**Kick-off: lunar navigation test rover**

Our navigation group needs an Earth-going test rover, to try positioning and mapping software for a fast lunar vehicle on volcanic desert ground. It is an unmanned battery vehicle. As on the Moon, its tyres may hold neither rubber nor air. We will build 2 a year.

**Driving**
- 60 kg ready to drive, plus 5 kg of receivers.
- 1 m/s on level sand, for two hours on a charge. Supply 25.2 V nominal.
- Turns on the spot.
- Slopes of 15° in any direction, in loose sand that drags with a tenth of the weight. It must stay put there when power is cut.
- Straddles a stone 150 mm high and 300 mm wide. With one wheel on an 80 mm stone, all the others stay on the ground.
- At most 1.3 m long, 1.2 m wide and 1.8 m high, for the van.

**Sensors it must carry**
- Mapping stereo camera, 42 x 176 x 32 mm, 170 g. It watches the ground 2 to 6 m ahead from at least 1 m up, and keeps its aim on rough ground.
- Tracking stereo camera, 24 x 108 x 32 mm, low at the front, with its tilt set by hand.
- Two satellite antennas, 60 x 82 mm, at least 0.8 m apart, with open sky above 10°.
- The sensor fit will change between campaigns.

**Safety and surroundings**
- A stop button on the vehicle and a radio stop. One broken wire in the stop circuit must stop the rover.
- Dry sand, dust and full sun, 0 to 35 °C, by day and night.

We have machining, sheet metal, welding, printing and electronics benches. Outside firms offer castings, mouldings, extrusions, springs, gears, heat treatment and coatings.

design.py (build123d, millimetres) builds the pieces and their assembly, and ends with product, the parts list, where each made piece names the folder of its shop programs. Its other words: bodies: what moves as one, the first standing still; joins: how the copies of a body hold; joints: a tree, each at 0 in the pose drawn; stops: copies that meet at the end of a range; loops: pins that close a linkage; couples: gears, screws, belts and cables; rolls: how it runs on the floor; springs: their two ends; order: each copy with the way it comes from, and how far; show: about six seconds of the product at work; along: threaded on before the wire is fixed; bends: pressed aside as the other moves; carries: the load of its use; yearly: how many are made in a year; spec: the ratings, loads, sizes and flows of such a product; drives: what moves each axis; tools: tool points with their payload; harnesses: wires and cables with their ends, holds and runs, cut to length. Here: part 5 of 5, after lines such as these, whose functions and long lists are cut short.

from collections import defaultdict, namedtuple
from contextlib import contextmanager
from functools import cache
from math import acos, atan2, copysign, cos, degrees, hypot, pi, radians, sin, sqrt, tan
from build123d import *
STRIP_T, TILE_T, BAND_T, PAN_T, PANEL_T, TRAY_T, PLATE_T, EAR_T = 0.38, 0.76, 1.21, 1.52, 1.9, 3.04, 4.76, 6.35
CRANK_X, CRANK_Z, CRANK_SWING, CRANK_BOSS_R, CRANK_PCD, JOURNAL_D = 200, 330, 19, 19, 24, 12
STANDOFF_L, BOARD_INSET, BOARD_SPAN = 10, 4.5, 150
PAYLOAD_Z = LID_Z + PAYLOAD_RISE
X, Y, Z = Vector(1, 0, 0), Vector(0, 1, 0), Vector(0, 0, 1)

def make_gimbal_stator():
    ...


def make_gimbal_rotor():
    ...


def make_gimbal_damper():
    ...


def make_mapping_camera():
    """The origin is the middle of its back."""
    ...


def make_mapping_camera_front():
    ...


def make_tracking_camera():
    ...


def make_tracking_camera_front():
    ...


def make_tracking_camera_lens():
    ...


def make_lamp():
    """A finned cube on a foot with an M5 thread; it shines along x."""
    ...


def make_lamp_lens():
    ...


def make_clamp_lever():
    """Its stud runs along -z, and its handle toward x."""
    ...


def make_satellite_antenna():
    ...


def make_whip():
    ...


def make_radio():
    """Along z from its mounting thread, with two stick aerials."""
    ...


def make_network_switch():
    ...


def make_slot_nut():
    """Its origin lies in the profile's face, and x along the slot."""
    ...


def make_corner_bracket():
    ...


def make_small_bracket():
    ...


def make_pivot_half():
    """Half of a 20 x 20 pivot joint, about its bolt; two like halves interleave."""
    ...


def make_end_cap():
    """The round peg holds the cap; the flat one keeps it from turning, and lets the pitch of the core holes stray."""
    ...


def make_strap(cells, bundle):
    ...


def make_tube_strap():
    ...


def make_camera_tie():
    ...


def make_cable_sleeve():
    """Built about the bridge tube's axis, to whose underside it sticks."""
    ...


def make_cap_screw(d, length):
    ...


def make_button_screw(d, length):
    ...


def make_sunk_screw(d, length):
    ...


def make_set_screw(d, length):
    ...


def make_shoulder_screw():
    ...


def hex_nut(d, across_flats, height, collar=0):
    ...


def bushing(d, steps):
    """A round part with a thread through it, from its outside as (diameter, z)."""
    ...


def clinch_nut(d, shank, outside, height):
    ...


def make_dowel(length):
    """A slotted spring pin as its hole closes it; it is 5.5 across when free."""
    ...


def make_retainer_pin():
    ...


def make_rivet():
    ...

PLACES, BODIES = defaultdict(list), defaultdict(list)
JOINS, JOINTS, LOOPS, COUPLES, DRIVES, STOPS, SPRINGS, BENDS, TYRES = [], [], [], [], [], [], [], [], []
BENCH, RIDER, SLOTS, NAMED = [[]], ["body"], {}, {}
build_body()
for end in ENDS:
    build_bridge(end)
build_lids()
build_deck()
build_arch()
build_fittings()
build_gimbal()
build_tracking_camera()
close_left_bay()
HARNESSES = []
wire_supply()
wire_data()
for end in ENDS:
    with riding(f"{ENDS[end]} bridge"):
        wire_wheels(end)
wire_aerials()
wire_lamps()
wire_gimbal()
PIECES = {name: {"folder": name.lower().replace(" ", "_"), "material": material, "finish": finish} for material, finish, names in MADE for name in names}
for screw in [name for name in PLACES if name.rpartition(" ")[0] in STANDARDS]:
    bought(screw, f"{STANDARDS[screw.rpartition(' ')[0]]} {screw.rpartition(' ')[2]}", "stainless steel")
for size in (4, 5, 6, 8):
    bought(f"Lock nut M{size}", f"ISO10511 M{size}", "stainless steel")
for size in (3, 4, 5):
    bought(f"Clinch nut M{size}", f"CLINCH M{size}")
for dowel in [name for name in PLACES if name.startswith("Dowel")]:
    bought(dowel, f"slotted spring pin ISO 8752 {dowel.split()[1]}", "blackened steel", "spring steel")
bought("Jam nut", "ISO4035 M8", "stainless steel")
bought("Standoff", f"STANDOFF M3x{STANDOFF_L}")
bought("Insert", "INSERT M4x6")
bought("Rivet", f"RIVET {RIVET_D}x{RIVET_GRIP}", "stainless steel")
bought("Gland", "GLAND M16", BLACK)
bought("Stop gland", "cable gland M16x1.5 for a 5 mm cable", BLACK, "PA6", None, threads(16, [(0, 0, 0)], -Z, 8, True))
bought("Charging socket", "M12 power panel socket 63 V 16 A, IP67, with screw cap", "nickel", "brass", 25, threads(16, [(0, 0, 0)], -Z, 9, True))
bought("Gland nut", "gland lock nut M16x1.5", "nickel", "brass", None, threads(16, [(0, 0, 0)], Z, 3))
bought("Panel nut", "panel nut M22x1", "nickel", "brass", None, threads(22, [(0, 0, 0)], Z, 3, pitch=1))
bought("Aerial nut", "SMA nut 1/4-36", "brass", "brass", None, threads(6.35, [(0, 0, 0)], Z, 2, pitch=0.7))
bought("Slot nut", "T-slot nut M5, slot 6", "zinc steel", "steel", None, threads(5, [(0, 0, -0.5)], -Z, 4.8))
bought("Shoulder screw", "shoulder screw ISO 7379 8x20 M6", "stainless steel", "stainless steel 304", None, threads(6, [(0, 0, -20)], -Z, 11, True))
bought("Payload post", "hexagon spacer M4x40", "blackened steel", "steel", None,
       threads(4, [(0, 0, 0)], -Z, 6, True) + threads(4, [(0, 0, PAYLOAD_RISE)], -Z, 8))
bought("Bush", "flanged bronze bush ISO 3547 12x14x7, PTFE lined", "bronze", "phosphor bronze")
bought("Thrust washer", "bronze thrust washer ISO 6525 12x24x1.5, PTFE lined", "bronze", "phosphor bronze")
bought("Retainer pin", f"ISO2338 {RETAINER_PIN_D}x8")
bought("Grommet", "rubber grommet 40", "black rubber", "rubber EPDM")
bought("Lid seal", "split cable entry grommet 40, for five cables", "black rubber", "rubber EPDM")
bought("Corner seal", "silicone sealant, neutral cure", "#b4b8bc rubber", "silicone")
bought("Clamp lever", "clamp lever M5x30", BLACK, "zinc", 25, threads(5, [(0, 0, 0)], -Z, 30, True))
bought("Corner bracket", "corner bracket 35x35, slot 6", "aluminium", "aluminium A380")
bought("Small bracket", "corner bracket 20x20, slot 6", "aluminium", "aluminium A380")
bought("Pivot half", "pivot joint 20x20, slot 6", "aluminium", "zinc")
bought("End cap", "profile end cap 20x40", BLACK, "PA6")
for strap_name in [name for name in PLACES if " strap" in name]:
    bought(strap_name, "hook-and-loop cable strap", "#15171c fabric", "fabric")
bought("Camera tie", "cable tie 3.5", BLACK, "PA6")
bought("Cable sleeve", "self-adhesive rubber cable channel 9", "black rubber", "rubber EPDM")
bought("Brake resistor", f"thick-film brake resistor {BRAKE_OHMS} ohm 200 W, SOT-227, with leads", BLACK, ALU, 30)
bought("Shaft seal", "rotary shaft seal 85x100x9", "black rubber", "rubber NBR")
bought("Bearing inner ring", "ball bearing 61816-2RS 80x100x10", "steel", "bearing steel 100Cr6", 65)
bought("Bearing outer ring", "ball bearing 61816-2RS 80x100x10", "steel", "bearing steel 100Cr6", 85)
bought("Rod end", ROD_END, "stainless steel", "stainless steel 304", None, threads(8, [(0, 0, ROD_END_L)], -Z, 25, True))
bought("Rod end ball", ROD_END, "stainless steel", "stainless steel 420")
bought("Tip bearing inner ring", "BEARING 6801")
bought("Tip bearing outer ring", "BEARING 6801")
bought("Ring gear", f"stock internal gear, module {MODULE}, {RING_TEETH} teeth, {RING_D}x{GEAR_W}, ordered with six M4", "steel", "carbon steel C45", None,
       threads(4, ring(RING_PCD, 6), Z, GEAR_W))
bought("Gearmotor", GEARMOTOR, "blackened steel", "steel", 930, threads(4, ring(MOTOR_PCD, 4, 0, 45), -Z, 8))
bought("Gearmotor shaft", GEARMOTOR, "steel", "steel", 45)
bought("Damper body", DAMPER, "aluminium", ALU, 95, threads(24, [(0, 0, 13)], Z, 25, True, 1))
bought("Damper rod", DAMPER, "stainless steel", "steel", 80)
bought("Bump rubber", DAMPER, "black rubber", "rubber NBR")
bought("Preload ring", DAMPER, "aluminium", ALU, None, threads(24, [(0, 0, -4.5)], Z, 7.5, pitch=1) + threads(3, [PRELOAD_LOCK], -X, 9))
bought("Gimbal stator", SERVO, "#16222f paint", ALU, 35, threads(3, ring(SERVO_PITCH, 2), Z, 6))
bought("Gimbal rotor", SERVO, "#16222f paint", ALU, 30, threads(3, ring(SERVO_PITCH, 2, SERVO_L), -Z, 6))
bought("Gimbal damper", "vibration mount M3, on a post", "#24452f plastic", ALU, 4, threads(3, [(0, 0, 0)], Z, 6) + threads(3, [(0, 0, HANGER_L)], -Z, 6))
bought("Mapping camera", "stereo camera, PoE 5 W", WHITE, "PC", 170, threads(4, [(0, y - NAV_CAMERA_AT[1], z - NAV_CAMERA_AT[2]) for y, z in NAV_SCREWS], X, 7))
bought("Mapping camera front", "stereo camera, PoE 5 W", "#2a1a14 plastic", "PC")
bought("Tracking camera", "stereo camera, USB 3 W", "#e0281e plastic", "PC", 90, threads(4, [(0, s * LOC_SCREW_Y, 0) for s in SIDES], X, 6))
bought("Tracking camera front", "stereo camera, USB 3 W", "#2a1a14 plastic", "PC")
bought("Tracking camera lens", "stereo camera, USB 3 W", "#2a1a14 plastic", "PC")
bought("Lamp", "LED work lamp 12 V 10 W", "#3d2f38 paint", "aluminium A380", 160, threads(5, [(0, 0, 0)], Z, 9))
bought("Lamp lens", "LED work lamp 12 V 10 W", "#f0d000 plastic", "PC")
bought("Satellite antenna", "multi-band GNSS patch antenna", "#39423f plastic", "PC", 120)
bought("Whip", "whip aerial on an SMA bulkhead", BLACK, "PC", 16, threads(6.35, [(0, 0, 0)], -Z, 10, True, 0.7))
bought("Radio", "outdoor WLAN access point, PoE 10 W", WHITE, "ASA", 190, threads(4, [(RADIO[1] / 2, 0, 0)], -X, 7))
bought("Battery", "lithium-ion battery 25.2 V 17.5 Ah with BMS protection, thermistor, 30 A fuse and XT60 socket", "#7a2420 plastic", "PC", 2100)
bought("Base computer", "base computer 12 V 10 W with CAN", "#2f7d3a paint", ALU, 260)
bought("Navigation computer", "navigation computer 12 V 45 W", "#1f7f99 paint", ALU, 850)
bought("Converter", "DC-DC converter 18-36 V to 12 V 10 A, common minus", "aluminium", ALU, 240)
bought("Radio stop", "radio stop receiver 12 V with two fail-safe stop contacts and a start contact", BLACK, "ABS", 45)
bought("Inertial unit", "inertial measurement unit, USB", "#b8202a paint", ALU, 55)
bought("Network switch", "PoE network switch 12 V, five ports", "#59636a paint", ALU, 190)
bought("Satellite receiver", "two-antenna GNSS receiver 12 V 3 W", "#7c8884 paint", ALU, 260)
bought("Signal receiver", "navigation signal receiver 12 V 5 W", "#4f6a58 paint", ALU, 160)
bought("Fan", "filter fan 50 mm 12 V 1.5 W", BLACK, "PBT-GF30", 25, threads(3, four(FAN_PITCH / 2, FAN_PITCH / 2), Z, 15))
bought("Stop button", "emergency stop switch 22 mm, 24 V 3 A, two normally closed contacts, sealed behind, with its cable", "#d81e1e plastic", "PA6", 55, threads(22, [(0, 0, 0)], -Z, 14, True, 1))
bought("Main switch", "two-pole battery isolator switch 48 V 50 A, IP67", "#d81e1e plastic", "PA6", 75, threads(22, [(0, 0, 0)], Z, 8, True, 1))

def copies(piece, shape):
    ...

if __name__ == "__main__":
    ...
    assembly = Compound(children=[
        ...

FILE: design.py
        *copies("Network switch", make_network_switch()),  # Network switch
        *copies("Corner bracket", make_corner_bracket()),  # Corner bracket
        *copies("End cap", make_end_cap()),  # End cap
        *copies("Small bracket", make_small_bracket()),  # Small bracket
        *copies("Satellite antenna", make_satellite_antenna()),  # Satellite antenna
        *copies("Pivot half", make_pivot_half()),  # Pivot half
        *copies("Lamp", make_lamp()),  # Lamp
        *copies("Lamp lens", make_lamp_lens()),  # Lamp lens
        *copies("Clamp lever", make_clamp_lever()),  # Clamp lever
        *copies("Whip", make_whip()),  # Whip
        *copies("Radio", make_radio()),  # Radio
        *copies("Gimbal stator", make_gimbal_stator()),  # Gimbal stator
        *copies("Gimbal rotor", make_gimbal_rotor()),  # Gimbal rotor
        *copies("Gimbal damper", make_gimbal_damper()),  # Gimbal damper
        *copies("Mapping camera", make_mapping_camera()),  # Mapping camera
        *copies("Mapping camera front", make_mapping_camera_front()),  # Mapping camera front
        *copies("Tracking camera", make_tracking_camera()),  # Tracking camera
        *copies("Tracking camera front", make_tracking_camera_front()),  # Tracking camera front
        *copies("Tracking camera lens", make_tracking_camera_lens()),  # Tracking camera lens
        *copies("Bar strap 3", make_strap(1, 3)),  # Bar strap 3
        *copies("Bar strap 4", make_strap(1, 4)),  # Bar strap 4
        *copies("Bar strap 5", make_strap(1, 5)),  # Bar strap 5
        *copies("Bar strap 6", make_strap(1, 6)),  # Bar strap 6
        *copies("Rail strap 4", make_strap(2, 4)),  # Rail strap 4
        *copies("Rail strap 5", make_strap(2, 5)),  # Rail strap 5
        *copies("Rail strap 6", make_strap(2, 6)),  # Rail strap 6
        *copies("Rail strap 7", make_strap(2, 7)),  # Rail strap 7
        *copies("Tube strap", make_tube_strap()),  # Tube strap
        *copies("Cable sleeve", make_cable_sleeve()),  # Cable sleeve
        *copies("Camera tie", make_camera_tie()),  # Camera tie
        *copies("Standoff", bushing(3, [(4.2, 0), (4.2, STANDOFF_L)])),  # Standoff
        *copies("Dowel 5x40", make_dowel(40)),  # Dowel 5x40
        *copies("Dowel 5x28", make_dowel(28)),  # Dowel 5x28
        *copies("Retainer pin", make_retainer_pin()),  # Retainer pin
        *copies("Rivet", make_rivet()),  # Rivet
        *copies("Insert", bushing(4, [(5, -6), (5, 0)])),  # Insert
        *copies("Aerial nut", hex_nut(6.35, 8, 2)),  # Aerial nut
        *copies("Button screw M3x10", make_button_screw(3, 10)),  # Button screw M3x10
        *copies("Button screw M3x5", make_button_screw(3, 5)),  # Button screw M3x5
        *copies("Button screw M3x6", make_button_screw(3, 6)),  # Button screw M3x6
        *copies("Button screw M3x8", make_button_screw(3, 8)),  # Button screw M3x8
        *copies("Button screw M4x10", make_button_screw(4, 10)),  # Button screw M4x10
        *copies("Button screw M4x12", make_button_screw(4, 12)),  # Button screw M4x12
        *copies("Button screw M4x8", make_button_screw(4, 8)),  # Button screw M4x8
        *copies("Button screw M5x10", make_button_screw(5, 10)),  # Button screw M5x10
        *copies("Button screw M5x12", make_button_screw(5, 12)),  # Button screw M5x12
        *copies("Button screw M5x16", make_button_screw(5, 16)),  # Button screw M5x16
        *copies("Button screw M5x20", make_button_screw(5, 20)),  # Button screw M5x20
        *copies("Button screw M5x30", make_button_screw(5, 30)),  # Button screw M5x30
        *copies("Button screw M5x40", make_button_screw(5, 40)),  # Button screw M5x40
        *copies("Button screw M5x8", make_button_screw(5, 8)),  # Button screw M5x8
        *copies("Button screw M8x35", make_button_screw(8, 35)),  # Button screw M8x35
        *copies("Button screw M8x40", make_button_screw(8, 40)),  # Button screw M8x40
        *copies("Button screw M8x45", make_button_screw(8, 45)),  # Button screw M8x45
        *copies("Cap screw M4x16", make_cap_screw(4, 16)),  # Cap screw M4x16
        *copies("Cap screw M4x20", make_cap_screw(4, 20)),  # Cap screw M4x20
        *copies("Cap screw M4x25", make_cap_screw(4, 25)),  # Cap screw M4x25
        *copies("Cap screw M5x12", make_cap_screw(5, 12)),  # Cap screw M5x12
        *copies("Cap screw M5x20", make_cap_screw(5, 20)),  # Cap screw M5x20
        *copies("Cap screw M5x30", make_cap_screw(5, 30)),  # Cap screw M5x30
        *copies("Cap screw M8x70", make_cap_screw(8, 70)),  # Cap screw M8x70
        *copies("Clinch nut M3", clinch_nut(3, 4.2, 6.3, 1.5)),  # Clinch nut M3
        *copies("Clinch nut M4", clinch_nut(4, 5.4, 7.9, 2)),  # Clinch nut M4
        *copies("Clinch nut M5", clinch_nut(5, 6.4, 8.7, 2)),  # Clinch nut M5
        *copies("Gland nut", hex_nut(16, 19, 3)),  # Gland nut
        *copies("Jam nut", hex_nut(8, 13, 4)),  # Jam nut
        *copies("Lock nut M4", hex_nut(4, 7, 3.2, 1.8)),  # Lock nut M4
        *copies("Lock nut M5", hex_nut(5, 8, 4.7, 1.5)),  # Lock nut M5
        *copies("Lock nut M6", hex_nut(6, 10, 5.2, 1.8)),  # Lock nut M6
        *copies("Lock nut M8", hex_nut(8, 13, 6.8, 2.4)),  # Lock nut M8
        *copies("Panel nut", hex_nut(22, 25, 3)),  # Panel nut
        *copies("Set screw M3x8", make_set_screw(3, 8)),  # Set screw M3x8
        *copies("Set screw M4x4", make_set_screw(4, 4)),  # Set screw M4x4
        *copies("Shoulder screw", make_shoulder_screw()),  # Shoulder screw
        *copies("Slot nut", make_slot_nut()),  # Slot nut
        *copies("Sunk screw M3x10", make_sunk_screw(3, 10)),  # Sunk screw M3x10
        *copies("Sunk screw M4x10", make_sunk_screw(4, 10)),  # Sunk screw M4x10
        *copies("Sunk screw M4x12", make_sunk_screw(4, 12)),  # Sunk screw M4x12
        *copies("Sunk screw M4x14", make_sunk_screw(4, 14)),  # Sunk screw M4x14
        *copies("Sunk screw M5x25", make_sunk_screw(5, 25)),  # Sunk screw M5x25
    ])

product = {
    "name": "Lunar navigation test rover",
    "yearly": 2,
    "pieces": PIECES,
    "bodies": BODIES,
    "joins": JOINS,
    "joints": JOINTS,
    "loops": LOOPS,
    "stops": STOPS,
    "couples": COUPLES,
    "springs": SPRINGS,
    "bends": BENDS,
    "drives": DRIVES,
    "tools": [{"on": "Payload plate-1", "at": (0, 0, PAYLOAD_Z + TRAY_T), "payload_kg": 5}],
    "rolls": {"along": X, "wheels": TYRES},
    "harnesses": HARNESSES,
    "order": BENCH[0],
    "carries": [{"on": ["Payload plate-1"], "newtons": 50}],
    "spec": {"grams": 60000, "volts": 25.2},
    "show": [
        {"move": {"roll": 600, "gimbal yaw": 28, "gimbal pitch": 20}, "seconds": 1.5},
        {"move": {"roll": 900, "front left crank": CRANK_SWING, "front right crank": 4, "gimbal roll": -15, "gimbal yaw": 0}, "seconds": 1},
        {"move": {"roll": 1300, "front left crank": 0, "front right crank": 0, "gimbal roll": 15, "gimbal yaw": -28, "gimbal pitch": -15}, "seconds": 1},
        {"move": {"roll": 1700, "rear left crank": CRANK_SWING, "rear right crank": 4, "gimbal roll": 0}, "seconds": 1},
        {"move": {"roll": 2100, "rear left crank": 0, "rear right crank": 0, "gimbal yaw": 0, "gimbal pitch": 0}, "seconds": 1.5},
    ],
}
